# Powered prosthetic legs with rod arms

**Who and why**
- A research group studies walking with a wearer who has lost both legs above the knee and both arms.
- The set is two legs with powered knees and two rigid rod arms for balance. Five sets a year.

**Knees**
- Carry 1,000 N on one leg at each step, with the knee bent up to 20°.
- Bend 0 to 120° at 300°/s. Give 65 Nm peak and 34 Nm lasting at every angle.
- Rise from a chair with the knees at 90°, 100 Nm each.
- Lock when power fails or a helper stops them, and hold 80 Nm at every angle. One action stops both.

**Size and mass**
- Lower leg at most 135 mm wide and 125 mm deep, under trousers.
- Knee axis 400 mm above the floor; at most 145 mm from there up to the stump.
- Shins lean out 5.5°. Stumps sit about 20 mm inside and 30 mm ahead of the knee.
- Whole set at most 13.5 kg; each arm at most 0.6 kg.
- Arms reach at least 400 mm past the stump.

**Must fit**
- Silicone liners with an M10 pin.
- Standard prosthetic parts: pyramids set up to 7° each way, four M6 on a 36 mm square, 30 mm tube.
- A size 24 prosthetic foot in a running shoe.

**Use**
- Indoor floors, no supply cable.
- Kneeling with 1,000 N on one shin must not load the energy store.
- A helper removes any limb without tools or power.
- The group services the drive itself.

**Cost and maker**
- Aim: €20,000 a set for parts and shop time.
- The maker is a small machining and printing shop. It can't laminate composites, and its printer is lower than a shin is long.

---

## What a step asks of the knee

With about 0.4 m of leg above and below the knee, 1,000 N asks 1,000 × 0.4 × sin(half the bend): 69 Nm at 20° and 104 Nm at 30°. At toe-off the load stands 110 mm ahead of the shin. That is 110 Nm, and it pushes the knee straight against its stop. The first case sizes the drive, the second the frame.

## Finding room for the drive

| Option | At the brief's limits | Result |
|---|---|---|
| Motor, brake and reducer across the knee | Motor 44, encoder 7, brake 25 and two bearings 26 make 102 mm; 33 mm remain for reducer, plates and covers | Rejected as too tight |
| Motor in line below the screw | The brake ends 223 mm below the knee; motor and encoder add 51 mm, and the foot adapter starts at 278 mm | No room for the pylon's upper clamp |
| Motor beside the screw, joined by a belt | Leg stays 120 × 112 mm | Chosen |
| Brake on the motor | Needs only half the torque, but a broken belt frees the knee | Rejected |
| Brake on the screw's tail | Holds without belt or motor | Chosen |

The actuator hangs on two trunnions 170 mm below the knee. Its push tube turns a 40 mm crank in the knee block. The crank starts 58° above the horizontal, so the lever is nearly equal at both ends of travel: 20.3 mm straight and 19.5 mm at 120°. A 30 mm crank would give only 46 Nm at 120°.

## Torque, speed and holding

The 38 × 25 mm brushless motor gives 0.45 Nm lasting and 0.83 Nm at the driver's 45 A. A 20:40 belt and a 10 × 2.5 mm ball screw follow. Torque is motor torque × 2 × 2π × lever / 2.5 mm × 80 % efficiency. The 1.8 Nm brake skips the belt, and I count no friction for it.

| Bend | Drive, peak | Brake |
|---|---|---|
| 0° | 68 Nm | 92 Nm |
| 20° | 98 Nm | 133 Nm |
| 90° | 121 Nm | 164 Nm |
| 120° | 65 Nm | 88 Nm |

The highest ratio is 201, near 66°. There 300°/s means 50 × 201 = 10,050 rpm, and 0.0185 × 1,052 rad/s = 19.5 V. Six lithium cells in series give 22.2 V.

The brake slips at 1.8 × 2π / 0.0025 = 4.5 kN in the screw, so I size the drive for that force. The screw is rated 6.5 kN static. The loaded bearing of the 7200 B thrust pair sees an equivalent 0.26 × 4.5 = 1.2 kN against 3.35 kN. Each trunnion bush carries 2.3 kN of its 12 kN.

## A frame that ends in standard parts

Two side plates, 58 mm apart, hold the knee bearings, boards, battery and trunnions. At the wire window, the most cut-away section above the yoke, toe-off gives about 30 MPa.

The stop pin sits 26 mm from the knee axis and takes 110 / 0.026 = 4.2 kN through two polyurethane sleeves. The harder-loaded knee bearing then sees about 2.2 kN of its 5.4 kN static.

A yoke joins the plates to the pylon. At toe-off the 30 × 2 mm tube sees 110,000 / 1,155 = 95 MPa in bending, against a yield of about 240 MPa.

Above a bent knee, the brake's slip limits the moment to about 181 Nm, friction not counted. The pyramid's 43 mm flange has four M6 at 9 kN each. A full face would stay closed to 36 kN × 43 mm / 6 = 258 Nm; with its holes I estimate 220 Nm. A bracket offsets the socket 18 mm forward and inward from the pyramid. Turned a quarter, the same bracket serves the other leg.

The spring foot, shoe, pin locks, liners and adapters are bought. The foot's tube adapter includes a load sensor that tells stance from swing.

## Sockets without laminate

Carbon is out, since the shop can't laminate. Polypropylene formed over the wearer's cast needs no mould beyond that cast, but it creeps under screws. So its conical end is squeezed between an aluminium end cup and a wedge. Nothing else fixes the wedge's height, and its screws can draw it further as the wall creeps.

The arms carry no body weight, so their cups are printed. Each rod is a 25 × 1.5 mm aluminium tube, 395 mm long and 0.12 kg.

## How five sets a year are made

Moulds would never pay back at five sets and €20,000 each. Covers are printed, and the frame is milled from bar.

| Pieces | Material | Process and what it asks |
|---|---|---|
| Knee block, side plates, yoke, drive housing, cap, brake plate, guard, end cup, wedge, bracket, arm collar | 7075-T6 | Milled, some turned first; related seats cut in one set-up where they can be, fits masked for anodising |
| Motor housing, end bell | 6061-T6 | Milled; stator and bearing seats in one set-up |
| Pylon, arm rods | 6061-T6 | Sawn tube |
| Pyramid, knee shaft, stop pin, push tube | 42CrMo4 | Turned, then milled where needed; the shaft is also hardened and ground |
| Crank pin, trunnions | 100Cr6 | Turned, hardened, ground, with relief grooves for the wheel |
| Motor shaft | Stainless 420 | Turned, hardened, ground |
| Thigh sockets | PP | Vacuum-formed, end turned |
| Shells, cuffs, fairings, light guides, arm cups | Resin | Printed; the long shells lean 40° to fit the tank |
| Cradle, stop box, lid | ASA | Printed |
| Stop sleeves, rod tips | TPU | Turned from rod |
| Boards | FR4 | Etched and populated |

## Power, wires and the stop button

The cells stand ahead of the push tube, above the motor. A 3 mm aluminium guard bridges them and rests on the plates' front edges.

The actuator leans between about 1° and 8° as the knee bends. The three 2.5 mm phase wires therefore cross to the motor side by side in a free bow; tied together they would bend as one thick cable.

One guarded button on the belt has a break contact for each leg. Its leads run up the outside of the thighs. Opening the loop drops the brake first, then disables the motor bridge.

## Assembly and service

1. Build the block, stop pin, plates and yoke, then push in the knee shaft.
2. Build the actuator on the bench, insert it from the rear, and fit trunnions and crank pin. A thread in each trunnion's head draws it out; with the crank pin out too, the drive comes away as a unit.
3. Add battery, guard, boards and wires, then pylon, fairing and foot.
4. Close cuff and shells, fit the shoe, then set the socket on its pyramid and align it.

## Check against the brief

- **1,000 N on one leg to 20°:** met for the length of a step, 98 Nm peak against 69 Nm; the lasting 53 Nm wouldn't hold it for long. Fatigue of frame and pylon is still to be worked out; socket and pylon clamp are to be tested.
- **Range:** met, 0 to 120° between stops.
- **65 Nm peak, 34 Nm lasting:** not shown; 65 and 35 Nm at the worst angle, 120°, leave the peak no margin and the lasting torque little. Motor heat and the assumed 80 % efficiency are to be tested. If they fall short, the peak needs more than 45 A from the driver, and the lasting torque a stronger motor.
- **300°/s:** met by calculation at 22.2 V, about 340°/s unloaded. A low pack at 19.8 V leaves about 305°/s, so the speed under load must be worked out there; the motor may need a faster winding, which takes more than 45 A for the same peak torque.
- **Chair at 90°:** met by calculation at the motor's peak, 121 Nm; the lasting 66 Nm wouldn't do, so the time a rise takes is to be tested.
- **Locked knee, 80 Nm:** met, at least 88 Nm. The delay before the brake bites, and its torque when hot and worn, are to be tested.
- **One stop for both knees:** met.
- **Leg section:** met, 120 × 112 mm of 135 × 125 mm.
- **Knee height and stump position:** met, 400 mm above the floor; the stump sits 21 mm inside and 29 mm ahead, measured along and square to the knee axis.
- **Knee to stump:** met, 130 mm of 145 mm.
- **Shin lean and standard interfaces:** met; the pyramids take out the 5.5° of their 7°, which leaves 1.5° that way for alignment.
- **Set mass:** not shown; the budget is 10.9 kg, but the pieces may come nearer 12 kg of the 13.5 kg allowed. Their masses must be added up before release.
- **Arms:** met, about 0.5 kg of 0.6 kg, and 447 mm past the stump where 400 mm is asked.
- **Kneeling:** to be tested. I estimate that the guard bears 3 kN before it meets the cells.
- **Indoor use, no supply cable:** no cable is needed, but walking is tied to rooms with an overhead rail for the harness. Whether such rooms suffice is a question the group has yet to answer. The back of the knee stays open round the push tube, so wet use is excluded.
- **Removal and drive service:** met, by lock buttons, stop leads unplugged by hand, and drawn trunnions.
- **Cost:** not costed, so the €20,000 aim is open until parts and shop time are priced. Printed covers, formed sockets, catalogue drive parts and the shared bracket serve it.

These weak spots stay open:
- The brake has no hand release, so without power a bent knee stays bent. It needs a release lever, unless the group, still to be asked, is content to take the leg off.
- The pylon clamp's grip, estimated at 80 Nm of twist, and the socket's creep need tests before anyone walks.

## No hands to break a fall

On one leg, the drive carries 1,000 N only to about 30° and the brake to about 50°; beyond that the knee gives way, and a helper can't catch 1,000 N by hand. So the legs aren't released for walking until the wearer has a fall-arrest harness under an overhead rail, which ties the study to rooms that have one. Both are bought ready-made, rated for the fall of a wearer who weighs 1,000 N. Short limbs hold a harness less surely, so it's fitted to the wearer and tried by hanging in it before the first step. Line and harness give as they catch a fall, so for each walk a helper sets the line short enough to stop the wearer with both knees still clear of the floor. Harness and rail belong to the room, so the set's mass and cost don't include them.

design.py (build123d, millimetres) builds the pieces and their assembly, and ends with product, the parts list, where each made piece names the folder of its shop programs. Its other words: bodies: what moves as one, the first standing still; joins: how the copies of a body hold; joints: a tree, each at 0 in the pose drawn; stops: copies that meet at the end of a range; loops: pins that close a linkage; couples: gears, screws, belts and cables; cables: drawn only; order: each copy with the way it comes from, and how far; show: about six seconds of the product at work; stands: false if it is held, hung or bolted down; mounted: what a wall, door or bench holds; carries: the load of its use; yearly: how many are made in a year; spec: the ratings, loads, sizes and flows of such a product; drives: what moves each axis; tools: tool points with their payload; balances: it walks, flies, swims or balances; unit: two parts of one bought reducer or screw. Part 1 of 4:

FILE: design.py
"""Two powered above-knee legs and two rod arms, with the belt that carries their stop button."""

import functools
import math
from bisect import bisect
from itertools import accumulate

from build123d import *


# ---------------------------------------------------------------- stance
RIGHT, LEFT = SIDES = (-1, 1)  # the wearer's sides, as the sign of x
HAND = {RIGHT: "right", LEFT: "left"}
KNEE_X, KNEE_Z, LEAN, TOE_IN = 150, 400, 5.5, 6
ANKLE_Z, KNEE_RANGE, ANKLE_RANGE, KNEE_PEAK, WEARER_N = 80, 120, 10, 65, 1000
ARM_POSE = {RIGHT: ((-278, -40, 1160), 44.5, 10), LEFT: ((234, -60, 1150), 20.5, 40)}  # the cup's end; swung out; swung forward

# ---------------------------------------------------------------- threads and fits
PITCH = {2.5: 0.45, 3: 0.5, 4: 0.7, 5: 0.8, 6: 1, 8: 1.25, 10: 1.5}
CLEAR = {2.5: 2.9, 3: 3.4, 4: 4.5, 5: 5.5, 6: 6.6}
SINK = 2.24  # ISO 10642 head, in diameters
LEAD_IN = 0.4
SLIP = 0.02  # off a pin or peg that is pushed into a reamed hole
RELIEF_W, RELIEF_DEPTH = 1.1, 0.2  # run-out for the grinding wheel at a shoulder
INSERT_D, INSERT_L, INSERT_HOLE = 4, 4, 6  # M3 heat-set insert

# ---------------------------------------------------------------- knee block; the leg's origin is the middle of the knee axis
BLOCK_W, BAND_R, CORE_W, DRUM_R, DECK_Z, DECK_FRONT = 55, 41, 44, 42, 38, -33
FACET_Y, FACET_R, FACET_DEPTH = 22, 64.5, 3.5  # a bevel on each front edge of the drum widens toward the deck
HUB_D, SHAFT_D, SHAFT_HEAD, SHAFT_SCREW, SHAFT_BORE = 18.5, 15, 2.5, 10, 55
SHAFT_SET, SHAFT_SET_L, SHAFT_SET_X, SHAFT_FLAT_L, SHAFT_WASHER = 6, 8, 14, 10, (10.5, 18, 3)  # a set screw on a flat clocks the shaft
CRANK_R, CRANK_ANGLE, LUG_R, LUG_BLEND, SCALLOP_R = 40, 58, 9, 5.5, 10
SLOT_W, SLOT_FLOOR, SLOT_RELIEF, LIGHT_HOLE_D = 15, 10, 4, 20
STOP_R, STOP_ANGLE, TRACK_W, SLEEVE_D, SLEEVE_L, PIN_D = 26, 165, 25, 22, 10, 8
STOP_D, STOP_END_D, STOP_END_L, STOP_SEAT, STOP_SCREW, STOP_TAP = 12, 10, 10, 9.5, 5, 12  # the stop pin runs from plate to plate, and a screw in each end ties them
TRACK_FLOOR, TRACK_SLOT = 17.5, 16  # the track's floor keeps the sleeve on its pin
CRANK_Y, CRANK_Z = (CRANK_R * f(math.radians(CRANK_ANGLE)) for f in (math.cos, math.sin))
STOP_AT = tuple(STOP_R * f(math.radians(STOP_ANGLE)) for f in (math.cos, math.sin))
PIN_HEAD_D, PIN_HEAD, PIN_TAIL, CLIP_GROOVE, CLIP_GROOVE_W, CLIP_T = 11, 2, 3, 6, 0.8, 0.7  # DIN 6799 6

# ---------------------------------------------------------------- prosthetic pyramid and receiver, about the middle of the dome
DOME_R, DOME_D, DOME_BASE, NECK_Z, STEM_D, PYRAMID_TOP, PYRAMID_W, UNDERCUT, ROOT_R = 25, 40, 4, 22.5, 19, 34.5, 16.4, 14, 2.5
DOME_RIM, CROWN_R = (math.sqrt(DOME_R**2 - leg**2) for leg in (DOME_D / 2, NECK_Z))
STEM_FOOT = NECK_Z + CROWN_R - STEM_D / 2
PYRAMID_NECK = PYRAMID_W - 2 * (PYRAMID_TOP - NECK_Z) * math.tan(math.radians(UNDERCUT))
PYRAMID_Y, PILOT_D, PILOT_L, DOWEL_D, DOWEL_L, DOWEL_Y, DOWEL_HOLE = -11, 12, 3, 4, 8, -12, 4.5
# four M6 of class 10.9 at 11 Nm, 9 kN each, keep the flange shut to 220 Nm, twice the moment at toe-off
FLANGE_W, FLANGE_T, FLANGE_HOLES, PYRAMID_CBORE, PYRAMID_TAP = 43, 4.5, 28, 14, 13
KNEE_BALL_Z, PILOT_FIT, FLANGE_TOP = DECK_Z + DOME_BASE - DOME_RIM, PILOT_D - 0.04, DOME_RIM - DOME_BASE + FLANGE_T
GRIP_Z, RECEIVER_D, RECEIVER_BORE, RECEIVER_Z, RECEIVER_ROOM, GRIP_BOSS_D, GRIP_REACH = 29.5, 36, 28, (19, 40), 37.5, 14, 16.5
GRIP_L = 20  # a set screw fills its boss's thread even where the pyramid leans 7 degrees away from it
RECEIVER_CAVITY, RECEIVER_LIP = 30, 25  # behind its mouth the receiver widens for the tilted pyramid
FOUR_HOLE, ADAPTER_W, ADAPTER_T = 36, 52, 5  # prosthetic four-hole face: M6 on a 36 square

# ---------------------------------------------------------------- frame
PLATE_X, PLATE_T, BOSS_T, KNEE_BOSS_T, PLATE_R, BOSS_D, STOP_BOSS_R = 29, 5, 9, 15, 30, 40, 9
KNEE_BEARING, KNEE_SEAT, SEAT_WINDOW = (15, 32, 13), 31.98, 25  # 3002, pressed in; toe-off against the stop puts 2.2 kN on one
KNEE_ENCODER_PCD, ENCODER_EAR_R, ENCODER_TAP = 39, 3, 7.5
TRUNNION_Y, TRUNNION_Z = TRUNNION_AT = (16, -170)
TRUNNION_D, TRUNNION_HEAD_D, TRUNNION_HEAD, JOURNAL_L, PULLER, PULLER_TAP = 10, 14, 1.5, 6.7, 4, 6
KEEPER_R, KEEPER_ANGLE = 10.5, 150  # a screw whose head laps the trunnion's flange
YOKE_PEGS, PEG_D, PEG_L, YOKE_SCREWS = [(-20, -166), (12, -187)], 10, 4, [(-14, -187), (-1, -187), (-7, -164)]
PLATE_FOOT = [(*YOKE_PEGS[0], 10), (*YOKE_SCREWS[0], 9), (*YOKE_PEGS[1], 9)]
YOKE_GAP, YOKE_ROOT_R, YOKE_TOP, YOKE_HIP, YOKE_FLOOR, YOKE_BLEND = 47, 4, -156, -192, -228, 8
YOKE_WAIST, YOKE_WAIST_Z, YOKE_STEP_R, YOKE_BEVEL, LUG_RAMP = (53, 39), -212, 1.5, 4, (-245, -251)
LUG_NECK, CLAMP_ROOT_R = 16.5, 3  # the wall is thinned above the pinch lug, where the jaws flex
POCKETS, POCKET_W, POCKET_DEPTH, POCKET_R = [(-26, -52), (-64, -94), (-106, -122)], 34, 3, 6
WINDOW_AT, WINDOW, GROMMET_T, GROMMET_LIP = (-8, -142), (28, 20), 1, 1.5
CUFF_SCREWS, SHELL_SCREW_Y, SHELL_SCREW_Z = [(-12, 23), (25, 0)], 23, -127
BOARD, BOARD_T, BOARD_Z, BOARD_HOLES, BOARD_HOLE_D, BOARD_BOSS_D, BOARD_CORNER = (56, 76), 1.6, -83, (48, 68), 3.2, 7, 3
COOLING_PAD, DUMP_PEG_D, DUMP_PEG_Y = (36, 22), 3, -33.3  # the peg of a Micro-Fit socket
RESISTOR, RESISTOR_HOLE, RESISTOR_AT = (21, 16, 5), 5, (24, -143)  # TO-247, on the right side plate, which takes its heat
THERMAL_FUSE, FUSE_TAB = (11, 10, 4), 1
# the boards' sockets: where each stands along its edge, and the way its mouth faces
DRIVER_SOCKETS = {"battery": (0, (0, 1)), "stop": (-14.5, (0, 1)), "cuff": (14.5, (0, 1)), "motor": (-2.4, (0, -1)), "brake": (-17, (0, -1)), "dump": (14, (0, -1)), "link": (-18.75, (-1, 0))}
CONTROLLER_SOCKETS = {"knee": (0, (0, 1)), "load": (-13, (0, -1)), "hall": (1, (0, -1)), "rotor": (14, (0, -1)), "link": (DRIVER_SOCKETS["link"][0], (1, 0))}
CELL_D, PACK_H, PACK_Y, PACK_Z = 18.5, 67, -22.5, -111
PROTECTION, PROTECTION_H, PROTECTION_R, PACK_LEAD = (52, 18), 6, 5, (-CELL_D, -36)  # the pack's protection board and fuse lie on its front row of cells, and its lead leaves there
CRADLE_FLOOR, CRADLE_WALL, CRADLE_POST, CRADLE_TOP, CRADLE_SCREW_Z, STRAP, STRAP_Z = 3, 3, 9, -48, (-58, -100), (16, 1), -79
CRADLE_Y = PACK_Y + CELL_D + CRADLE_POST / 2
SHIELD_H, SHIELD_DEPTH, SHIELD_T, SHIELD_R, SHIELD_SEAT, SHIELD_NOTCH, SHIELD_PITCH, SHIELD_TAP = 70, 11.5, 3, 10, 4, 5, 44, 7.5  # the battery's guard
PLATE_FRONT, SHIELD_Z = STOP_AT[0] - STOP_BOSS_R, PACK_Z + PACK_H / 2

# ---------------------------------------------------------------- actuator, about its trunnions
THRUST_BEARING, NEEDLE_BEARING, MOTOR_BEARING, TRUNNION_BUSH = (10, 30, 9), (8, 12, 10), (5, 16, 5), (8, 10, 6)  # 7200 B pair, HK0810, 625, ISO 3547
THRUST_Z = (-7, -7 + 2 * THRUST_BEARING[2])
HOUSING, HOUSING_Z, HOUSING_R, SHELF_T, THRUST_WINDOW = (45, 34), (-10, 9), 4.5, 4, 25
CAP_T, CAP_WELL, CAP_GAP, CAP_HOLE, CAP_RELIEF, CAP_SCREWS, CAP_TAP, BELT_TRAVEL = 9, 4, 0.7, 16, 1, (36, 25), 9, 2
SCREW_D, SCREW_LEAD, SCREW_Z, TAIL_D, COLLAR_D, COLLAR_L, NUT_D, NUT_L, NOSE_D, NOSE_PITCH, NOSE_L = 10, 2.5, (-52, 122), 8, 14.5, 3.5, 22, 26, 18, 1, 8
TUBE_D, TUBE_L, TUBE_BORE, TUBE_CAP, EYE_D, EYE_W, EYE_LEAD_IN, BELL_L, BELL_CONE, BELL_TAP, BELL_BORE = 14, 92, 11, 10.5, 20, 14.6, 0.3, 13, 5, 8.5, 11
BELT_PITCH, BELT_TEETH, BELT_W, BELT_T, PITCH_LINE, SMALL_TEETH, LARGE_TEETH, BELT_Z = 3, 57, 9, 1.2, 0.38, 20, 40, -17.5  # 171-3GT-9
PULLEY_W, PULLEY_HUB_D, PULLEY_HUB, PULLEY_SET, PULLEY_SET_L = 12, 14, 7, 4, 5
# the brake sits on the screw's tail, so that it holds the knee without belt and motor
BRAKE_Z, BRAKE_D, BRAKE_H, BRAKE_PILOT, BRAKE_PCD, BRAKE_TAP, BRAKE_BORE, BRAKE_DISC, BRAKE_HUB_D, BRAKE_HUB_L = -28, 44, 25, (24, 2), 36, 8, 22, 9, 14, 22.5
BRAKE_PLATE_T, POST_X, POST_Y, POST_D, POST_SEAT, POST_TAP, KEY_HOLE_D = 3.5, 18, (18, -34), 6, 1.5, 8, 5
POST_ROOM = 0.4  # added to a post's seat wherever it doesn't locate the brake plate
KEY, KEY_SEAT, KEYS_Z = (2, 2, 8), 1.2, (BELT_Z, -33)  # DIN 6885, for pulley and brake hub
_span = BELT_PITCH * (BELT_TEETH - (SMALL_TEETH + LARGE_TEETH) / 2)
MOTOR_Y = -(_span + math.sqrt(_span**2 - 2 * (BELT_PITCH * (LARGE_TEETH - SMALL_TEETH) / math.pi) ** 2)) / 4
MOTOR_Z = HOUSING_Z[0] + SHELF_T
LOCK_NUT_Z = BELT_Z - PULLEY_W / 2 - BRAKE_HUB_L
EYE_Z, ROCK = math.dist((CRANK_Y, CRANK_Z), TRUNNION_AT), math.degrees(math.atan2(CRANK_Y - TRUNNION_Y, CRANK_Z - TRUNNION_Z))  # with the knee straight

# ---------------------------------------------------------------- motor, about the middle of its mounting face
MOTOR_W, MOTOR_H, MOTOR_HOLES, MOTOR_TAP, MOTOR_FLOOR, MOTOR_PILOT, MOTOR_PILOT_L = 42, 41, 33, 7.5, 3, 20, 3.5
STATOR_D, STATOR_BORE, STACK_Z, COIL_D, COIL_Z, COIL_ROOM, ROTOR_D, ROTOR_BORE = 38, 24, (9, 34), 35, (4, 39), 36, 23, 12
BEARING_BOSS_D, BEARING_WINDOW, ROTOR_Z, ROTOR_NECK, ROTOR_STEP, ROTOR_COLLAR = 20, 13, (MOTOR_FLOOR, 35.5), 7.5, 0.5, 14
NOTCH, BELL_T, BELL_SPIGOT, END_PLAY = (14, 10), 3, 1.5, 0.2
WINDING_Y, WINDING_Z, WINDING_SLANT = 0.5, 37, (-0.4, 0.6)  # the leads enter the notches slanting forward and up, from the side plates' windows
PHASE_D, MR60_PITCH, WINDING_PITCH = 2.5, 6, 3  # a 14 AWG wire, 2.1 mm2, in thin PTFE; the three phases' spacing at the driver's socket and at the winding
BOW_X, BOW_Y, BOW_Z, BOW_PITCH = 36, -7, -139, 5  # the middle of the leads' free bow, from the knee axis
SPINDLE_D, SPINDLE_Z, SPINDLE_CHAMFER, SPINDLE_RELIEF, FLAT = 5, (-24.5, 47.5), 0.3, 0.1, 0.5
ENCODER_RIM, ENCODER_PCD, ENCODER_FLANGE, ENCODER_PILOT, ENCODER_D, ENCODER_H, MAGNET_D, MAGNET_H, MAGNET_GAP = 39, 34, 2, 1, 26, 7, 10, 4, 0.5
BELL_Z, BELL_RECESS = MOTOR_H + BELL_T, ENCODER_PILOT + 0.2

# ---------------------------------------------------------------- pylon and foot
PYLON_D, PYLON_WALL, PYLON_L, CLAMP_L, FOOT_ADAPTER_D, FOOT_ADAPTER_Z = 30, 2, 68, 28, 36, 52  # 30 mm prosthetic tube, drawn to h9
GAUGE_D, GAUGE_Z, GAUGE_TURN = 38, (42, 50), 20  # the cover over the foot adapter's strain gauges, and where their lead leaves it
# bore and its play, outside, floor, length, pinch screw, the slitting saw's top above the tube's end
PYLON_CLAMP = dict(bore=PYLON_D, play=0.02, d=37, floor=10, length=CLAMP_L, pinch=5, saw=6)  # a 30 H8 seat; the pinch screw is tightened to 5 Nm
SLIT_W, SLIT_SAW_D, CLAMP_PLAY, LUG_W, LUG_BLEND_R, LUG_CORNER, PINCH_SEAT = 1.5, 50, 0.1, 16, 7.5, 2, 8
PYLON_Z = YOKE_FLOOR - PYLON_CLAMP["floor"]
FOOT_BALL_Z = PYLON_Z - PYLON_L - FOOT_ADAPTER_Z
FOOT_DECK = KNEE_Z + FOOT_BALL_Z * math.cos(math.radians(LEAN)) + DOME_RIM - DOME_BASE
BLADE_W, BLADE_T, BLADE_HEEL, BLADE_TOE, COVER_FLOOR, COVER_TOP, COVER_MOUTH = 44, 6, 50, -140, 3, 57, (56, 100)

# ---------------------------------------------------------------- shoe: forward, inner side, outer side, bottom, top, fullness, widest line
SHOE = [(-72, -37, 40, 8, 88, 4.5, 20), (-20, -38, 42, 8, 88, 4.5, 20), (28, -38, 44, 8, 104, 3.6, 20), (58, -40, 46, 8, 103, 2.8, 20),
        (85, -43, 49, 8, 81, 2.5, 20), (112, -46, 51, 8, 62, 2.5, 20), (183, -44, 42, 8, 50, 2.6, 20)]
SHOE_ENDS = dict(start=(34, "z"), end=(42, "dome"))
SOLE_PLAN = [(1, 74), (31, 64), (42, 36), (44, -10), (49, -65), (53, -112), (45, -148), (26, -175), (-2, -185), (-29, -175), (-45, -146), (-48, -110), (-42, -55), (-40, -10), (-39, 36), (-28, 64)]
SOLE_Z, OUTSOLE_T, TOE_SPRING, BALL_Y, UPPER_T, SHOE_MOUTH, TOE_CAP = 23, 3, 13, -110, 3, (64, 114, 2), (-6, 19, 16)  # the cap's middle, half width and half height
LACES, LACE_D, LACE_W, BOW = (-65, -77, -89, -102, -115), 4, 36, (-37, -62, 76)
LACE_END, STUD_D, STUD_H, STUD_PITCH, STUD_ROWS = 28, 4.5, 1.2, 8.5, {18.5: 4, 26.5: 3, 32: 2}  # on the toe cap: height and number

# ---------------------------------------------------------------- shin: height, side, side, front, back, fullness (back, front), widest line
SHIN = [(-316, -27, 27, -49, 41, (3, 2.8), 12), (-275, -27, 27, -50, 39, (3, 2.8), 12), (-240, -30, 30, -51, 40, (2.8, 2.7), 10),
        (-213, -35, 35, -52, 43, 2.6, 5), (-185, -42, 42, -53, 48, (2.4, 2.5), 3), (-157, -49, 49, -53, 50, 2.4, 3), (-130, -55, 55, -54, 52, (2.3, 2.4), 3),
        (-102, -58, 58, -54, 54, (2.2, 2.4), 3), (-70, -60, 60, -55, 55, (2.2, 2.4), 3), (-40, -60, 60, -56, 55, (2.2, 2.4), 3), (0, -57, 57, -56, 54, (2.2, 2.4), 3)]
SHELL_WALL, SHELL_BOTTOM, SEAM_GAP, SHELL_BOSS_D, SHELL_CBORE, SHELL_SEAT = 2.4, -303, 0.8, 10, 6.4, 3
SHELL_LEAN = -40  # the two long shells are drawn leaning, as they stand in the printer's tank
VENT, VENT_PITCH, VENT_COUNT, VENTS_Z = (32, 2.5), 5.5, 6, (-130, -205)  # air rises past brake and motor
RIM = [(-70, -26), (-43, -10), (-8, -44), (34, -44), (36, -56), (70, -76)]  # the shells' top edge, from the side
RIM_BEVEL, RIM_STATIONS = (6, 1.3), range(-42, 43, 7)
DECK_Y, DECK_SLOT = 31.5, (26, 41)  # a deck on the rear cover shuts the shin behind the plates, but for the push tube's way
SEAM = [(6, -30), (13, -138), (14, -226)]
WEDGE_FRONT, WEDGE_BACK = [(0, -272), (-24, SHELL_BOTTOM)], (24, SHELL_BOTTOM)
FAIRING_GAP, FAIRING_WALL, FAIRING_TOP, FAIRING_SCREW_Y, FAIRING_SCREW_Z, FAIRING_RIB = 0.5, 2, [(-60, -265), (-11, -265), (2, -239), (60, -239)], -20, -272, 9
DRAINS, DRAIN_D = [(side * 11, y) for side in SIDES for y in (-31, 24)], 10
LIGHT_AT, LIGHT_FACING, LIGHT_SLANT, LIGHT, LIGHT_HEAD_D, LIGHT_LIP = (46, -35, -41), 52, 50, (42, 4), 6.5, 2
RESIN_PLAY = 0.3  # between printed pieces that fit into each other
CUFF = [(-46, -59, 59, -53, 38, (4, 2.5), 3), (-22, -59, 59, -53, 40, (4, 2.5), 3), (-5, -59, 59, -57, 41, (4, 2.5), 3), (13, -58, 58, -46, 39, (4, 3.2), 2),
        (37, -56, 56, -37, 35, (4, 4), 0)]
CUFF_END, CUFF_GAP, CUFF_SLOT, CUFF_BRIDGE, CUFF_RING, CUFF_BOSS_D = (16, "y"), 3, 57, -44.5, (42, 4), 9
CUFF_SEAM_X, CUFF_SEAM, CUFF_SEAM_BACK = 34, (1.2, 0.7), -36  # between the bridge and each cheek
HOOK_AT, HOOK_D, HOOK_W, HOOK_BORE, HOOK_MOUTH = (-51.5, -4), 8, 4, 3.4, 1.8  # holds a lead clear of the knee block
PORT_X, PORTS = 44.5, {"lead": (1, 25, 18.5, 18), "switch": (-1, 25, 18.5, 18), "charge": (-1, 31, -25, 0)}  # side, the seat's y and z, and its dip, which clears the knee's boss
PORT_D, PORT_PITCH, PORT_BOSS_D, PORT_WELL_D, PORT_DEPTH, PORT_L, PORT_BORE, SWITCH_L = 8, 0.75, 19, 15, 4, 16, (5.5, 8), 20
PORT_HOLE, PORT_NUT = PORT_D + 0.3, (10, 2)

# ---------------------------------------------------------------- thigh socket, about the middle of its end
END_D, END_WALL, END_DECK, END_TAP, BUTTON_WAY = 66, 3.5, 25, 13, 10  # the aluminium cup in which the socket ends
CONE_Z, CONE_R, CONE_ANGLE, CONE_STEP, CONE_RUN_OUT, CONE_FIT = 56, 42, 22, 0.1, 6, 0.05
SOCKET = [*((CONE_Z + up, *(way * (CONE_R + CONE_STEP + up * math.tan(math.radians(CONE_ANGLE))) for way in 2 * SIDES), 2) for up in (0, CONE_RUN_OUT)),
          (86, -51, 55, -50, 54, 2), (130, -58, 65, -55, 62, 2), (190, -65, 73, -59, 67, 2), (262, -70, 78, -63, 71, 2)]
SOCKET_WALL, SOCKET_CORNER, SOCKET_BRIM, SOCKET_TOP = 5, 5, [(-90, 196), (0, 206), (95, 262)], 244  # the brim's peak is cut blunt
WEDGE_WALL, WEDGE_FLOOR, WEDGE_GAP, PIN_WAY, PIN_FUNNEL = 4.5, 5, 1, 10.5, 14  # the floors stand apart, so that the cones squeeze the socket's wall
CONE_SKIM, SKIM_RISE, SKIM_FLARE = 0.5, 2, 4  # turned off the formed end, so that the squeezed wall is 4.5 within 0.1; the cut runs out above the cup
SOCKET_Z, WEDGE_Z = END_DECK + WEDGE_GAP, END_DECK + 2 * WEDGE_GAP + SOCKET_WALL
CUP_SCREW_Z, CUP_SCREW_TURN, CUP_SCREW_L = 44, 17.5, 8
THIGH_LOCK = dict(d=40, h=19, floor=1, pcd=28, screw=5, tap=19, button_z=13, knob=(9, 34, 52), liner=3, seat=WEDGE_Z + WEDGE_FLOOR)
BUTTON_STEM, BUTTON_TRAVEL = 7, 4.5
BRACKET_T, BRACKET_R, BRACKET_OFFSET, BRACKET_CORNER, LINER_GAP, LINER_FLOOR, LINER_PIN, LINER_RISE = 9, 34, 18, 8, 0.3, 12, 10, 10

# ---------------------------------------------------------------- arm, about the middle of the cup's end
CUP = {RIGHT: [(0, -22, 22, -22, 22, 2), (24, -25, 25, -25, 25, 2), (45, -26, 30, -28, 28, 2), (70, -26, 38, -32, 32, 2), (110, -24, 48, -37, 37, 2), (165, -20, 60, -42, 42, 2)],
       LEFT: [(0, -22, 22, -22, 22, 2), (24, -25, 25, -25, 25, 2), (45, -29, 29, -29, 29, 2), (70, -35, 35, -34, 34, 2), (110, -41, 41, -40, 40, 2), (165, -44, 44, -43, 43, 2)]}
CUP_WALL, CUP_BRIM, BUTTON_TURN = 3, [(-60, 122), (0, 134), (70, 146)], {RIGHT: 35, LEFT: 0}
ARM_LOCK = dict(d=38, h=18, floor=6, pcd=16, screw=3, tap=10, button_z=16, knob=(16, 30, 40), liner=2.5, seat=24)
ROD_D, ROD_WALL, ROD_L = 25, 1.5, 395
ARM_CLAMP = dict(bore=ROD_D, play=CLAMP_PLAY, d=33, flange=42, floor=6, length=32, pcd=ARM_LOCK["pcd"], screw=ARM_LOCK["screw"], pinch=4, saw=-2)
COLLAR_WAIST_W, COLLAR_WAIST = 10, 1
TIP_NECK, TIP_D, TIP_L, TIP_FLOOR, TIP_EDGE, GLUE_GAP = 28, 33, 38, 10, 6, 0.1

# ---------------------------------------------------------------- waist belt and stop box
WAIST, WAIST_R, WAIST_AT, WEBBING, BUCKLE, BUCKLE_SEAMS = (330, 236), (100, 35), (0, -20, 870), (38, 2), (34, 46, 7), (-6, 8)
TAIL_X, TAIL_DROP, BELT_TIP = 60, 105, (40, 12, 4)
FLANK = 25  # behind each hip the belt runs straight, facing so far back from the side; the box sits there, on the right
GUARD_D, GUARD_H, GUARD_T, GUARD_GAP = 48, 24, 1.5, 34  # two wings keep flat things off the button, and let a rod arm or a hand in
BOX, BOX_R, BOX_WALL, BOX_SCREWS, BOX_POST, LID_T, BUTTON_HOLE, BOX_PORT_X, BOX_PORT_Z = (76, 62, 34), 6, 2.5, (64, 50), 9, 5, 16, 17, 15

UPRIGHT = Plane((0, 0, 0), x_dir=(0, 0, 1), z_dir=(0, 1, 0))
FORWARD = Plane((0, 0, 0), x_dir=(0, -1, 0), z_dir=(0, 0, 1))
ON_FLOOR = (Align.CENTER, Align.CENTER, Align.MIN)
FAR = 400


# ================================================================ shapes that several pieces use
def oval(x, y0, y1, z0, z1, n, mid):
    """The outline across X at x: y0 to y1 wide at height mid, z0 to z1 high. n: 2 an ellipse, 4 nearly square; (above, below)."""
    y, half, edges = (y0 + y1) / 2, (y1 - y0) / 2, []
    turns = [k * math.pi / 400 for k in range(401)]
    for high, power in zip((z1 - mid, z0 - mid), n):
        rise = [abs(math.sin(t)) ** (2 / power) if 0 < k < 400 else 0 for k, t in enumerate(turns)]
        fine = [Vector(x, y + half * math.copysign(abs(math.cos(t)) ** (2 / power), math.cos(t)), mid + high * r) for t, r in zip(turns, rise)]
        run = [0, *accumulate((b - a).length for a, b in zip(fine, fine[1:]))]
        spots = [(bisect(run, s := run[-1] * k / 12) - 1, s) for k in range(1, 12)]
        points = [fine[0], *(fine[i] + (fine[i + 1] - fine[i]) * ((s - run[i]) / (run[i + 1] - run[i])) for i, s in spots), fine[-1]]
        ways = [Vector(0, 0, way * high).normalized() * (run[-1] / 12) for way in (1, -1)]
        edges.append(Edge.make_spline(points, ways, parameters=list(range(13)), scale=False))
    return Wire(edges)


def rounded(row, depth, how):
    """Rows that close an end over depth: a "dome", or a barrel about "y" or "z"."""
    x, y0, y1, z0, z1, n, mid = row
    y, out = (y0 + y1) / 2, []
    for f in (0.12, 0.2, 0.3, 0.4, 0.5, 0.6, 0.7, 0.8, 0.87, 0.93, 0.97, 0.99, 1):
        fy, fz = {"dome": (f, f), "y": (1 - (1 - f) * 0.1, f), "z": (f, 1 - (1 - f) ** 4 * 0.5)}[how]
        out.append((x + depth * (1 - math.sqrt(1 - f * f)), y + (y0 - y) * fy, y + (y1 - y) * fy, mid + (z0 - mid) * fz, mid + (z1 - mid) * fz, n, mid))
    return out


def even(rows):
    """Rows at even steps, on curves that pass through the given ones and never overshoot them."""
    flat = [(*r[:5], *(r[5] if isinstance(r[5], tuple) else (r[5], r[5])), r[6]) for r in rows]
    steps = [math.hypot(b[0] - a[0], max(abs(v - u) for u, v in zip(a[1:5], b[1:5]))) for a, b in zip(flat, flat[1:])]
    rates = [[(v - u) / h for u, v in zip(a, b)] for a, b, h in zip(flat, flat[1:], steps)]
    slopes = [rates[0], *([2 * p * q / (p + q) if p * q > 0 else 0 for p, q in zip(a, b)] for a, b in zip(rates, rates[1:])), rates[-1]]
    out, count = [], min(max(round(sum(steps) / 15), 20), 40)
    for i in range(count):
        s, k = i * sum(steps) / (count - 1), 0
        while k < len(steps) - 1 and s > steps[k]:
            s, k = s - steps[k], k + 1
        t, h = s / steps[k], steps[k]
        r = [(1 + 2 * t) * (1 - t) ** 2 * a + t * (1 - t) ** 2 * h * p + t * t * (3 - 2 * t) * b + t * t * (t - 1) * h * q for a, b, p, q in zip(flat[k], flat[k + 1], slopes[k], slopes[k + 1])]
        out.append((*r[:5], (r[5], r[6]), r[7]))
    return out


def body(rows, wall=0.0, start=None, end=None, past=1.0, at=UPRIGHT):
    """A smooth solid through rows. With wall: the room inside it, which runs past an open end."""
    rows = [(*r[:6], r[6] if len(r) > 6 else (r[3] + r[4]) / 2) for r in rows]
    near = [(rows[max(k - 1, 0)], rows[min(k + 1, len(rows) - 1)]) for k in range(len(rows))]
    rows = [(r[0], *(r[i] + wall * math.hypot(1, (b[i] - a[i]) / (b[0] - a[0])) * (1 if i % 2 else -1) for i in range(1, 5)), *r[5:]) for r, (a, b) in zip(rows, near)]
    for way, how in ((1, start), (-1, end)):
        first, rest = (rows[0], rows[1:]) if way > 0 else (rows[-1], rows[-2::-1])
        first = (first[0] + way * (wall if how else -past * bool(wall)), *first[1:])
        rows = ((rounded(first, way * (how[0] - wall), how[1]) if how else [first]) + rest)[::way]
    return Solid.make_loft([at * oval(*r) for r in even(rows)])


def belted(*circles):
    """The face inside a band stretched round circles (u, v, radius), listed anticlockwise."""
    normals = []
    for (u0, v0, r0), (u1, v1, r1) in zip(circles, circles[1:] + circles[:1]):
        normals.append(math.atan2(v1 - v0, u1 - u0) - math.acos((r0 - r1) / math.hypot(u1 - u0, v1 - v0)))
    on = lambda c, a: (c[0] + c[2] * math.cos(a), c[1] + c[2] * math.sin(a))
    edges = []
    for k, circle in enumerate(circles):
        arrive, leave = normals[k - 1], normals[k]
        edges.append(Edge.make_three_point_arc(on(circle, arrive), on(circle, arrive + (leave - arrive) % math.tau / 2), on(circle, leave)))
        edges.append(Edge.make_line(on(circle, leave), on(circles[(k + 1) % len(circles)], leave)))
    return Face(Wire(edges))


def turned(*points):
    """The half section through points (radius, z), for a revolve about Z."""
    return Face(Wire.make_polygon([(r, 0, z) for r, z in points]))


def facing(point, way):
    return Plane(point, z_dir=way).location


def ring(pcd, count, start=45):
    return [(pcd / 2 * math.cos(a), pcd / 2 * math.sin(a)) for a in (math.radians(start + 360 * k / count) for k in range(count))]


def corners(u, v):
    return [(u / 2, v / 2), (-u / 2, v / 2), (-u / 2, -v / 2), (u / 2, -v / 2)]


def on_skin(skin, point, way):
    """The place where a line from point along way leaves skin, with Z square to the surface."""
    hit, normal = max(skin.find_intersection_points(Axis(point, way)), key=lambda found: found[0].dot(Vector(way)))
    return facing(hit, normal)


def tap_drill(d):
    return round(d - PITCH[d], 2 if d < 3 else 1)


def tap_reserve(d):
    return round(3 * PITCH[d], 1)


class Bore(BasePartObject):
    """A hole from the workplane down, with a lead-in at its mouth; sink gives a wider cone."""

    def __init__(self, d, depth, sink=None):
        lead = (sink - d) / 2 if sink else LEAD_IN
        super().__init__(Solid.revolve(turned((0, 0), (d / 2 + lead, 0), (d / 2, -lead), (d / 2, -depth), (0, -depth)), 360, Axis.Z), mode=Mode.SUBTRACT)


class Tapped(BasePartObject):
    """A blind metric thread from the workplane down, drilled three pitches deeper."""

    def __init__(self, d, depth):
        core, floor = tap_drill(d) / 2, -depth - tap_reserve(d)
        super().__init__(Solid.revolve(turned((0, 0), (d / 2, 0), (d / 2, -depth), (core, -depth), (core, floor), (0, floor)), 360, Axis.Z), mode=Mode.SUBTRACT)


class Round(BasePartObject):
    """A cylinder of diameter d from z0 to z1."""

    def __init__(self, d, z0, z1, mode=Mode.ADD):
        super().__init__(Solid.make_cylinder(d / 2, z1 - z0, Plane.XY.offset(z0)), mode=mode)


class Groove(BasePartObject):
    """A groove round a shaft, from z down, cut to diameter d."""

    def __init__(self, d, z, width):
        super().__init__(Solid.revolve(turned((d / 2, z), (d, z), (d, z - width), (d / 2, z - width)), 360, Axis.Z), mode=Mode.SUBTRACT)


def other_hand(make):
    with BuildPart() as part:
        add(make().mirror(Plane.YZ))
    return part.part


# ================================================================ knee
PYRAMID_SCREWS = corners(FLANGE_HOLES, FLANGE_HOLES)


def track_ends():
    """The stop track's ends, in degrees: the sleeves meet them at full extension and full flexion, and one degree on the pin itself meets the slot's."""
    short = math.degrees(2 * math.asin((TRACK_W - SLEEVE_D) / 4 / STOP_R))
    return STOP_ANGLE + short, STOP_ANGLE + KNEE_RANGE - short


def make_knee_block():
    first, last = track_ends()
    track = Edge.make_circle(STOP_R, start_angle=first, end_angle=last)
    with BuildPart() as block:
        with BuildSketch(Plane.YZ) as core:
            add(belted((0, 0, DRUM_R), (CRANK_Y, CRANK_Z, LUG_R)))
            with BuildLine():
                cap = TangentArc((-DRUM_R, 0), (DECK_FRONT, DECK_Z), tangent=(0, 1))
                Polyline(cap @ 1, (0, DECK_Z), (0, 0), cap @ 0)
            make_face()
            with Locations((CRANK_Y, DECK_Z)):
                Rectangle(FAR, FAR, align=(Align.MAX, Align.MIN), mode=Mode.SUBTRACT)
            with Locations((CRANK_Y, CRANK_Z)):
                Circle(LUG_R)
            fillet(core.vertices().sort_by_distance((CRANK_Y - LUG_R, DECK_Z))[0], LUG_BLEND)
        extrude(amount=CORE_W / 2, both=True)
        facet = Solid.revolve(turned((FACET_R - 1, 1), (FACET_R + FACET_DEPTH, -FACET_DEPTH), (FACET_R + FACET_DEPTH, 1)), 360, Axis.Z)
        with Locations(*[Plane((side * CORE_W / 2, FACET_Y, 0), x_dir=(0, 1, 0), z_dir=(side, 0, 0)) for side in SIDES]):
            add(facet, mode=Mode.SUBTRACT)
        with BuildSketch(Plane.YZ):
            Circle(BAND_R)
            with Locations((0, DECK_Z)):
                Rectangle(FAR, FAR, align=(Align.CENTER, Align.MIN), mode=Mode.SUBTRACT)
            with Locations((CRANK_Y, CRANK_Z)):
                Circle(SCALLOP_R, mode=Mode.SUBTRACT)
        extrude(amount=BLOCK_W / 2, both=True)
        with Locations(Plane.YZ):
            Round(HUB_D, -PLATE_X, PLATE_X)
        with BuildSketch(Plane.YZ.offset(TRACK_FLOOR), Plane.YZ.offset(-TRACK_FLOOR - PLATE_X)):
            SlotArc(track, TRACK_W)
        extrude(amount=PLATE_X, mode=Mode.SUBTRACT)
        with BuildSketch(Plane.YZ):
            SlotArc(track, TRACK_SLOT)
            with Locations((STOP_R, 0)):
                Circle(LIGHT_HOLE_D / 2)
        extrude(amount=PLATE_X, both=True, mode=Mode.SUBTRACT)
        for side in SIDES:
            with Locations(facing((side * PLATE_X, 0, 0), (side, 0, 0))):
                Bore(SHAFT_D, PLATE_X)
            with Locations(facing((side * CORE_W / 2, CRANK_Y, CRANK_Z), (side, 0, 0))):
                Bore(PIN_D, CORE_W / 2)
        with Locations((0, SLOT_FLOOR, 0), (0, SLOT_RELIEF, -STOP_R - FAR / 2)):  # deeper at the rim, for the push tube's bell
            Box(SLOT_W, FAR, FAR, align=(Align.CENTER, Align.MIN, Align.CENTER), mode=Mode.SUBTRACT)
        with Locations(facing((SHAFT_SET_X, 0, 0), (0, 1, 0))):
            Round(SHAFT_SET, 0, STOP_R, mode=Mode.SUBTRACT)
            Round(CLEAR[SHAFT_SET], STOP_R, FAR, mode=Mode.SUBTRACT)
        with Locations((0, PYRAMID_Y, DECK_Z)):
            Bore(PILOT_D, PILOT_L + 1)
            with Locations(*PYRAMID_SCREWS):
                Tapped(6, PYRAMID_TAP)
            with Locations((0, DOWEL_Y)):
                Bore(DOWEL_D, DOWEL_HOLE)
    return block.part


def pyramid_boss():
    """Dome and four-sided boss of the prosthetic pyramid, with a radius at the root of each face."""
    with BuildSketch(Plane.XZ) as beside:
        Polygon((PYRAMID_NECK / 2, NECK_Z), (DOME_R, NECK_Z), (DOME_R, PYRAMID_TOP), (PYRAMID_W / 2, PYRAMID_TOP), align=None)
        fillet(beside.vertices().sort_by(Axis.X)[0], ROOT_R)
    with BuildPart() as boss:
        with BuildSketch(Plane.XZ):
            with BuildLine():
                dome = RadiusArc((DOME_D / 2, DOME_RIM), (CROWN_R, NECK_Z), -DOME_R)
                Polyline(dome @ 1, (STEM_D / 2, STEM_FOOT), (STEM_D / 2, PYRAMID_TOP), (0, PYRAMID_TOP), (0, DOME_RIM - DOME_BASE), (DOME_D / 2, DOME_RIM - DOME_BASE), dome @ 0)
            make_face()
        revolve(axis=Axis.Z)
        for k in range(4):
            extrude(Rot(0, 0, 90 * k) * beside.sketch, DOME_R, both=True, mode=Mode.SUBTRACT)
    return boss.part


def make_knee_pyramid():
    base, pilot = DOME_RIM - DOME_BASE, PILOT_FIT / 2
    with BuildPart() as pyramid:
        add(pyramid_boss())
        with BuildSketch(Plane.XY.offset(base)):
            RectangleRounded(FLANGE_W, FLANGE_W, (FLANGE_W - FLANGE_HOLES) / 2)
        extrude(amount=FLANGE_T)
        revolve(turned((0, base), (pilot, base), (pilot, base - PILOT_L + LEAD_IN), (pilot - LEAD_IN, base - PILOT_L), (0, base - PILOT_L)), Axis.Z)
        with Locations(*[(x, y, FLANGE_TOP) for x, y in PYRAMID_SCREWS]):
            Round(PYRAMID_CBORE, 0, NECK_Z, mode=Mode.SUBTRACT)
            Bore(CLEAR[6], FLANGE_T, sink=SINK * 6)
        with Locations(facing((0, DOWEL_Y, base), (0, 0, -1))):
            Bore(DOWEL_D, DOWEL_HOLE)
    return pyramid.part


SHAFT_L = 2 * (PLATE_X + KNEE_BEARING[2]) - 1  # short of the far inner ring, so that the end screw clamps; 10 Nm is enough
SHAFT_STUB, STUB_D, SHAFT_FIT, SHAFT_TAP = KNEE_BOSS_T - KNEE_BEARING[2] + MAGNET_GAP + MAGNET_H - 1, SPINDLE_D - 0.04, SHAFT_D - 0.01, 18
SHAFT_FLAT_Z = SHAFT_SET_X - PLATE_X - KNEE_BEARING[2]


def make_knee_shaft():
    r, stub = SHAFT_FIT / 2, STUB_D / 2
    with BuildPart() as shaft:
        revolve(turned((0, -SHAFT_L), (r - 1, -SHAFT_L), (r, 1 - SHAFT_L), (r, 0), (HUB_D / 2, 0), (HUB_D / 2, SHAFT_HEAD), (stub, SHAFT_HEAD),
                       (stub, SHAFT_STUB - LEAD_IN), (stub - LEAD_IN, SHAFT_STUB), (0, SHAFT_STUB)), Axis.Z)
        Groove(SHAFT_D - 2 * RELIEF_DEPTH, 0, RELIEF_W)
        Round(tap_drill(SHAFT_SCREW), -SHAFT_L, SHAFT_BORE - SHAFT_L, mode=Mode.SUBTRACT)
        Round(SHAFT_SCREW, -SHAFT_L, SHAFT_TAP - SHAFT_L, mode=Mode.SUBTRACT)
        with Locations((SHAFT_D - FLAT, 0, SHAFT_FLAT_Z)):
            Box(SHAFT_D, SHAFT_D, SHAFT_FLAT_L, mode=Mode.SUBTRACT)
    return shaft.part


RUNNING_PIN_D, CLIP_Z = PIN_D - 0.01, -CORE_W - 0.15


def make_crank_pin():
    r, end = RUNNING_PIN_D / 2, -CORE_W - PIN_TAIL
    with BuildPart() as pin:
        revolve(turned((0, end), (r - 0.5, end), (r, end + 0.5), (r, 0), (PIN_HEAD_D / 2, 0), (PIN_HEAD_D / 2, PIN_HEAD), (0, PIN_HEAD)), Axis.Z)
        Groove(PIN_D - 2 * RELIEF_DEPTH, 0, RELIEF_W)
        Groove(CLIP_GROOVE, CLIP_Z, CLIP_GROOVE_W)
    return pin.part


# pushed through side plate and yoke, and drawn by the thread in its head: the actuator then comes out to the rear
TRUNNION_X, TRUNNION_RECESS = PLATE_X + PLATE_T - TRUNNION_HEAD, TRUNNION_HEAD_D + 0.2
TRUNNION_FIT, TRUNNION_SEAT = TRUNNION_D - SLIP, TRUNNION_X - HOUSING[0] / 2 - 0.2
JOURNAL_D = TRUNNION_BUSH[0] - 0.02  # f7, for an ISO 3547 bush in an H7 seat


def make_trunnion():
    r, seat, end = JOURNAL_D / 2, TRUNNION_FIT / 2, -TRUNNION_SEAT - JOURNAL_L
    with BuildPart() as pin:
        revolve(turned((0, end), (r - 0.5, end), (r, end + 0.5), (r, -TRUNNION_SEAT), (seat - LEAD_IN, -TRUNNION_SEAT), (seat, LEAD_IN - TRUNNION_SEAT),
                       (seat, 0), (TRUNNION_HEAD_D / 2, 0), (TRUNNION_HEAD_D / 2, TRUNNION_HEAD), (0, TRUNNION_HEAD)), Axis.Z)
        Groove(TRUNNION_D - 2 * RELIEF_DEPTH, 0, RELIEF_W)
        Groove(PIN_D - 2 * RELIEF_DEPTH, -TRUNNION_SEAT, RELIEF_W)
        with Locations((0, 0, TRUNNION_HEAD)):
            Tapped(PULLER, PULLER_TAP)
    return pin.part


# Its ends bear on the floors of their seats and hold the plates as far apart as the block's hub does, so that its screws don't load the bearings; its shoulders stand clear
STOP_TIP, STOP_FIT = PLATE_X + STOP_SEAT, STOP_END_D - SLIP
STOP_SHOULDER = STOP_TIP - STOP_END_L


def make_stop_pin():
    with BuildPart() as pin:
        for d, end in ((STOP_D, STOP_SHOULDER), (STOP_FIT, STOP_TIP)):
            Round(d, -end, end)
            rims = pin.edges().filter_by(GeomType.CIRCLE).sort_by(Axis.Z)
            chamfer([rims[0], rims[-1]], LEAD_IN)
        with Locations(*[facing((0, 0, way * STOP_TIP), (0, 0, way)) for way in SIDES]):
            Tapped(STOP_SCREW, STOP_TAP)
    return pin.part


SLEEVE_BORE = STOP_D - 0.4  # 95 Shore A, stretched over its pin


def make_stop_sleeve():
    with BuildPart() as sleeve:
        Round(SLEEVE_D, 0, SLEEVE_L)
        chamfer(sleeve.edges().filter_by(GeomType.CIRCLE).sort_by(Axis.Z)[-1], 1)
        Round(SLEEVE_BORE, 0, SLEEVE_L, mode=Mode.SUBTRACT)
    return sleeve.part


# ================================================================ frame
TRUNNION_EAR = (*TRUNNION_AT, PLATE_R - TRUNNION_Y)
KEEPER_AT = tuple(a + b for a, b in zip(TRUNNION_AT, ring(2 * KEEPER_R, 1, KEEPER_ANGLE)[0]))
BOARD_SCREWS = [(y, BOARD_Z + z) for y, z in corners(*BOARD_HOLES)]
ENCODER_SCREWS, KNEE_ENCODER_SCREWS = ring(ENCODER_PCD, 3, 90), ring(KNEE_ENCODER_PCD, 2, 140)
SHELL_SCREWS = [(way * SHELL_SCREW_Y, SHELL_SCREW_Z) for way in (-1, 1)]
CRADLE_SCREWS = [(CRADLE_Y, z) for z in CRADLE_SCREW_Z]
SHIELD_SCREWS = [(x, SHIELD_Z + z) for x, z in corners(2 * PLATE_X + PLATE_T, SHIELD_PITCH)]

def make_side_plate_left():
    inside, outside, top = (Plane.YZ.offset(PLATE_X + t) for t in (0, PLATE_T, KNEE_BOSS_T))
    seat, ear = (0, 0, BOSS_D / 2), (*KNEE_ENCODER_SCREWS[1], ENCODER_EAR_R)
    with BuildPart() as plate:
        extrude(inside * belted((0, 0, PLATE_R), (*STOP_AT, STOP_BOSS_R), (STOP_AT[0], SHIELD_Z - SHIELD_H / 2, STOP_BOSS_R), *PLATE_FOOT, TRUNNION_EAR), PLATE_T, dir=(1, 0, 0))
        extrude(outside * belted(seat, (*STOP_AT, STOP_BOSS_R - 1), seat, ear), KNEE_BOSS_T - PLATE_T, dir=(1, 0, 0))
        with BuildSketch(outside):
            with Locations(*BOARD_SCREWS):
                Circle(BOARD_BOSS_D / 2)
        extrude(amount=BOSS_T - PLATE_T)
        with BuildSketch(inside):
            for upper, lower in POCKETS:
                with Locations((0, (upper + lower) / 2)):
                    RectangleRounded(POCKET_W, upper - lower, POCKET_R)
        extrude(amount=POCKET_DEPTH, mode=Mode.SUBTRACT)
        with BuildSketch(inside):
            Circle(SEAT_WINDOW / 2)
            with Locations(WINDOW_AT):
                RectangleRounded(*WINDOW, POCKET_R)
            with Locations(*BOARD_SCREWS, *CUFF_SCREWS, *SHELL_SCREWS, RESISTOR_AT):
                Circle(3 / 2)
            with Locations(KEEPER_AT):
                Circle(CLEAR[5] / 2)
        extrude(amount=KNEE_BOSS_T, mode=Mode.SUBTRACT)
        with Locations(facing((PLATE_X, 0, 0), (-1, 0, 0))):
            Bore(KNEE_SEAT, KNEE_BEARING[2])
        with Locations(facing((PLATE_X, *STOP_AT), (-1, 0, 0))):
            Bore(STOP_END_D, STOP_SEAT)
        with Locations(top):
            with Locations(STOP_AT):
                Bore(CLEAR[STOP_SCREW], KNEE_BOSS_T, sink=SINK * STOP_SCREW)
            with Locations(*KNEE_ENCODER_SCREWS):
                Tapped(2.5, ENCODER_TAP)
        with Locations(*[facing((x, PLATE_FRONT, z), (0, -1, 0)) for x, z in SHIELD_SCREWS if x > 0]):
            Tapped(2.5, SHIELD_TAP)
        with Locations(*[facing((PLATE_X, y, z), (-1, 0, 0)) for y, z in YOKE_PEGS]):
            Bore(PEG_D, PLATE_T)
        with Locations(facing((TRUNNION_X, *TRUNNION_AT), (1, 0, 0))):
            Round(TRUNNION_RECESS, 0, TRUNNION_HEAD, mode=Mode.SUBTRACT)
            Bore(TRUNNION_D, PLATE_T)
        with Locations(outside):
            with Locations(*YOKE_SCREWS):
                Bore(CLEAR[5], PLATE_T, sink=SINK * 5)
            with Locations(*CRADLE_SCREWS):
                Bore(CLEAR[3], PLATE_T, sink=SINK * 3)
    return plate.part


def make_side_plate_right():
    return other_hand(make_side_plate_left)


def yoke_outline():
    """From the side: cheeks, waist, neck, and the ramp out to the pinch lug."""
    waist, lug, mouth = YOKE_WAIST[1] / 2, pinch_place(PYLON_CLAMP)[2] + 0.5, PYLON_Z - CLAMP_L
    with BuildSketch(Plane.YZ) as outline:
        Polygon((PLATE_R, YOKE_TOP), (-PLATE_R, YOKE_TOP), (-PLATE_R, YOKE_HIP), (-waist, YOKE_FLOOR), (-LUG_NECK, LUG_RAMP[0]), (-lug, LUG_RAMP[1]), (-lug, mouth),
                (waist, mouth), (waist, YOKE_FLOOR), (PLATE_R, YOKE_HIP), align=None)
        fillet(outline.vertices().sort_by(Axis.Y)[2:], YOKE_BLEND)
    return outline.sketch


def make_yoke():
    """Joins both side plates to the pylon. Two fitted pegs a side take the shin's bending, and the screws only clamp."""
    flank = YOKE_WAIST[0] / 2
    with BuildPart() as yoke:
        with BuildSketch(Plane.XZ) as front:
            Polygon((0, PYLON_Z), (flank - YOKE_BEVEL, PYLON_Z), (flank, PYLON_Z + YOKE_BEVEL), (flank, YOKE_WAIST_Z), (PLATE_X, YOKE_WAIST_Z), (PLATE_X, YOKE_TOP),
                    (YOKE_GAP / 2, YOKE_TOP), (YOKE_GAP / 2, YOKE_FLOOR), (0, YOKE_FLOOR), align=None)
            fillet(front.vertices().sort_by_distance((YOKE_GAP / 2, YOKE_FLOOR))[0], YOKE_ROOT_R)
            fillet(front.vertices().sort_by_distance((flank, YOKE_WAIST_Z))[0], YOKE_STEP_R)
            mirror(about=Plane.YZ)
        extrude(amount=FAR, both=True)
        extrude(Pos(0, 0, PYLON_Z) * clamp_outline(PYLON_CLAMP), CLAMP_L, dir=(0, 0, -1))
        fillet(yoke.faces().filter_by(Plane.XY).sort_by(Axis.Z)[1].inner_wires()[0].edges(), CLAMP_ROOT_R)
        extrude(yoke_outline(), FAR, both=True, mode=Mode.INTERSECT)
        with Locations(*[facing((side * PLATE_X, y, z), (side, 0, 0)) for side in SIDES for y, z in YOKE_PEGS]):
            Round(PEG_D - SLIP, 0, PEG_L)
        ends = yoke.edges().group_by(Axis.X)
        chamfer(ends[0] + ends[-1], LEAD_IN)
        with Locations(*[facing((side * PLATE_X, *TRUNNION_AT), (side, 0, 0)) for side in SIDES]):
            Bore(TRUNNION_D, PLATE_X)
        with BuildSketch(Plane.YZ):
            with Locations(*YOKE_SCREWS, KEEPER_AT):
                Circle(5 / 2)
        extrude(amount=PLATE_X, both=True, mode=Mode.SUBTRACT)
    return slit_socket(yoke.part, PYLON_CLAMP, YOKE_FLOOR)


def make_cradle():
    back, width = PACK_Y + CELL_D, 2 * PLATE_X
    with BuildPart() as cradle:
        with BuildSketch(Plane.XY.offset(PACK_Z)):
            with Locations((0, back + CRADLE_POST)):
                Rectangle(width, 2 * CELL_D + CRADLE_POST, align=(Align.CENTER, Align.MAX))
            fillet(vertices().group_by(Axis.Y)[0], CELL_D / 2)
            with Locations((0, back + CRADLE_WALL)):  # the ball nut passes here
                Rectangle(width - 2 * CRADLE_POST, CRADLE_POST, align=(Align.CENTER, Align.MIN), mode=Mode.SUBTRACT)
        extrude(amount=-CRADLE_FLOOR)
        with BuildSketch(Plane.XY.offset(PACK_Z)):
            with Locations((0, back)):
                Rectangle(width, CRADLE_WALL, align=(Align.CENTER, Align.MIN))
            with Locations(*[(side * (PLATE_X - CRADLE_POST / 2), CRADLE_Y) for side in SIDES]):
                Rectangle(CRADLE_POST, CRADLE_POST)
        extrude(amount=CRADLE_TOP - PACK_Z)
        with BuildSketch(Plane.XZ):  # the strap passes in these
            with Locations(*[(side * PLATE_X, STRAP_Z) for side in SIDES]):
                Polygon((0, STRAP[0] / 2 + 2.5), *[(x, z) for x, z in ((-1.25, STRAP[0] / 2 + 1), (-1.25, -STRAP[0] / 2 - 1), (1.25, -STRAP[0] / 2 - 1), (1.25, STRAP[0] / 2 + 1))], align=None)
        extrude(amount=CELL_D, both=True, mode=Mode.SUBTRACT)
        with Locations((0, back + CRADLE_WALL, STRAP_Z)):  # and through the posts, along the wall's back
            Box(width, 2 * STRAP[1], STRAP[0] + 2, align=(Align.CENTER, Align.MIN, Align.CENTER), mode=Mode.SUBTRACT)
        with Locations(*[facing((side * PLATE_X, y, z), (side, 0, 0)) for side in SIDES for y, z in CRADLE_SCREWS]):
            Round(INSERT_D, -INSERT_HOLE, 0, mode=Mode.SUBTRACT)
    return cradle.part


def make_battery_guard():
    """Bridges the pack and stands on the side plates' front edges, so that kneeling or a fall loads the frame and not the cells: it bears 3 kN before it meets them."""
    with BuildPart() as guard:
        with BuildSketch(Plane((0, PLATE_FRONT, SHIELD_Z))) as section:
            Rectangle(2 * (PLATE_X + PLATE_T), SHIELD_DEPTH, align=(Align.CENTER, Align.MAX))
            fillet(section.vertices().group_by(Axis.Y)[0], SHIELD_R)
            with Locations((0, SHIELD_T - SHIELD_DEPTH)):
                RectangleRounded(2 * PLATE_X, FAR, SHIELD_R, align=(Align.CENTER, Align.MIN), mode=Mode.SUBTRACT)
        extrude(amount=SHIELD_H / 2, both=True)
        seats = Plane.XZ.offset(SHIELD_SEAT - PLATE_FRONT)
        with BuildSketch(seats):
            with Locations(*[(x + math.copysign(PLATE_T / 2, x), z) for x, z in SHIELD_SCREWS]):
                SlotCenterToCenter(PLATE_T, SHIELD_NOTCH)
        extrude(amount=SHIELD_DEPTH, mode=Mode.SUBTRACT)
        with BuildSketch(seats):
            with Locations(*SHIELD_SCREWS):
                Circle(CLEAR[2.5] / 2)
        extrude(amount=-SHIELD_SEAT, mode=Mode.SUBTRACT)
    return guard.part


def make_board():
    with BuildPart() as board:
        with BuildSketch():
            RectangleRounded(*BOARD, BOARD_CORNER)
            with Locations(*corners(*BOARD_HOLES)):
                Circle(BOARD_HOLE_D / 2, mode=Mode.SUBTRACT)
        extrude(amount=BOARD_T)
    return board.part


def make_driver_board():
    with BuildPart() as board:
        add(make_board())
        with Locations((DRIVER_SOCKETS["dump"][0], DUMP_PEG_Y)):
            Round(DUMP_PEG_D, 0, BOARD_T, mode=Mode.SUBTRACT)
    return board.part


def make_controller_board():
    return make_board()


# ================================================================ actuator
MOTOR_SCREWS = corners(MOTOR_HOLES, MOTOR_HOLES)
POSTS, POST_FIT, POST_Z = [(side * POST_X, y) for side in SIDES for y in POST_Y], POST_D - 0.04, BRAKE_Z + BRAKE_PLATE_T - POST_SEAT
BRAKE_SCREWS, SHELF_BACK = ring(BRAKE_PCD, 3, -90), POST_Y[0] + HOUSING_R
SHELF_L = SHELF_BACK - MOTOR_Y + MOTOR_W / 2 + BELT_TRAVEL / 2
NEEDLE_SEAT, BUSH_SEAT, PILOT_PLAY = NEEDLE_BEARING[1] - 0.03, TRUNNION_BUSH[1], 0.1  # drawn cup and wrapped bushes are pressed in
BUSH_FREE_D, BUSH_WALL = BUSH_SEAT + 0.04, 0.99  # an ISO 3547 bush is sold oversize, and closes in its H7 seat


def make_drive_housing():
    bottom, top = HOUSING_Z
    with BuildPart() as housing:
        with BuildSketch(Plane.XY.offset(bottom)):
            with Locations((0, SHELF_BACK)):
                RectangleRounded(HOUSING[0], SHELF_L, HOUSING_R, align=(Align.CENTER, Align.MAX))
            with Locations((0, MOTOR_Y)):
                SlotCenterToCenter(BELT_TRAVEL, MOTOR_PILOT + PILOT_PLAY, rotation=90, mode=Mode.SUBTRACT)
                with Locations(*MOTOR_SCREWS):
                    SlotCenterToCenter(BELT_TRAVEL, CLEAR[3], rotation=90, mode=Mode.SUBTRACT)
        extrude(amount=SHELF_T)
        with BuildSketch(Plane.XY.offset(bottom)):
            RectangleRounded(*HOUSING, HOUSING_R)
        extrude(amount=top - bottom)
        with Locations(*POSTS):
            Round(POST_FIT, POST_Z, bottom)
        chamfer(housing.edges().group_by(Axis.Z)[0], LEAD_IN)
        with Locations(*[facing((x, y, POST_Z), (0, 0, -1)) for x, y in POSTS]):
            Tapped(3, POST_TAP)
        Round(CAP_HOLE, bottom, top, mode=Mode.SUBTRACT)  # a lip round the pulley's hub keeps the thrust pair's grease off belt and brake
        Round(THRUST_WINDOW, THRUST_Z[0] - CAP_RELIEF, top, mode=Mode.SUBTRACT)
        with Locations((0, 0, top)):
            Bore(THRUST_BEARING[1], top - THRUST_Z[0])
            with Locations(*corners(*CAP_SCREWS)):
                Tapped(3, CAP_TAP)
        with Locations(*[facing((side * HOUSING[0] / 2, 0, 0), (side, 0, 0)) for side in SIDES]):
            Bore(BUSH_SEAT, HOUSING[0] / 2)
    return housing.part


KEY_HOLES, SCALLOP_D = [(x, MOTOR_Y + y) for x, y in MOTOR_SCREWS[:2]], PULLEY_HUB_D + 6


def make_brake_plate():
    """Sits on the drive housing's posts: one places it in a round seat, one clocks it in a slot, and two only bear on it. A key reaches the motor's rear screws through it."""
    top, (placing, clocking, *bearing) = BRAKE_Z + BRAKE_PLATE_T, POSTS
    with BuildPart() as plate:
        with BuildSketch(Plane.XY.offset(BRAKE_Z)):
            with Locations((0, sum(POST_Y) / 2)):
                RectangleRounded(HOUSING[0], POST_Y[0] - POST_Y[1] + 2 * HOUSING_R, HOUSING_R)
            for d, points in ((SCALLOP_D, [(0, MOTOR_Y)]), (CLEAR[3], POSTS), (KEY_HOLE_D, KEY_HOLES)):
                with Locations(*points):
                    Circle(d / 2, mode=Mode.SUBTRACT)
        extrude(amount=BRAKE_PLATE_T)
        with BuildSketch(Plane.XY.offset(POST_Z)):
            with Locations(placing):
                Circle(POST_D / 2)
            with Locations(clocking):
                SlotCenterToCenter(POST_ROOM, POST_D, rotation=90)
            with Locations(*bearing):
                Circle((POST_D + POST_ROOM) / 2)
        extrude(amount=POST_SEAT, mode=Mode.SUBTRACT)
        with Locations(*[(x, y, top) for x, y in BRAKE_SCREWS]):
            Bore(CLEAR[3], BRAKE_PLATE_T, sink=SINK * 3)
        with Locations(facing((0, 0, BRAKE_Z), (0, 0, -1))):
            Bore(BRAKE_PILOT[0], BRAKE_PLATE_T)
    return plate.part
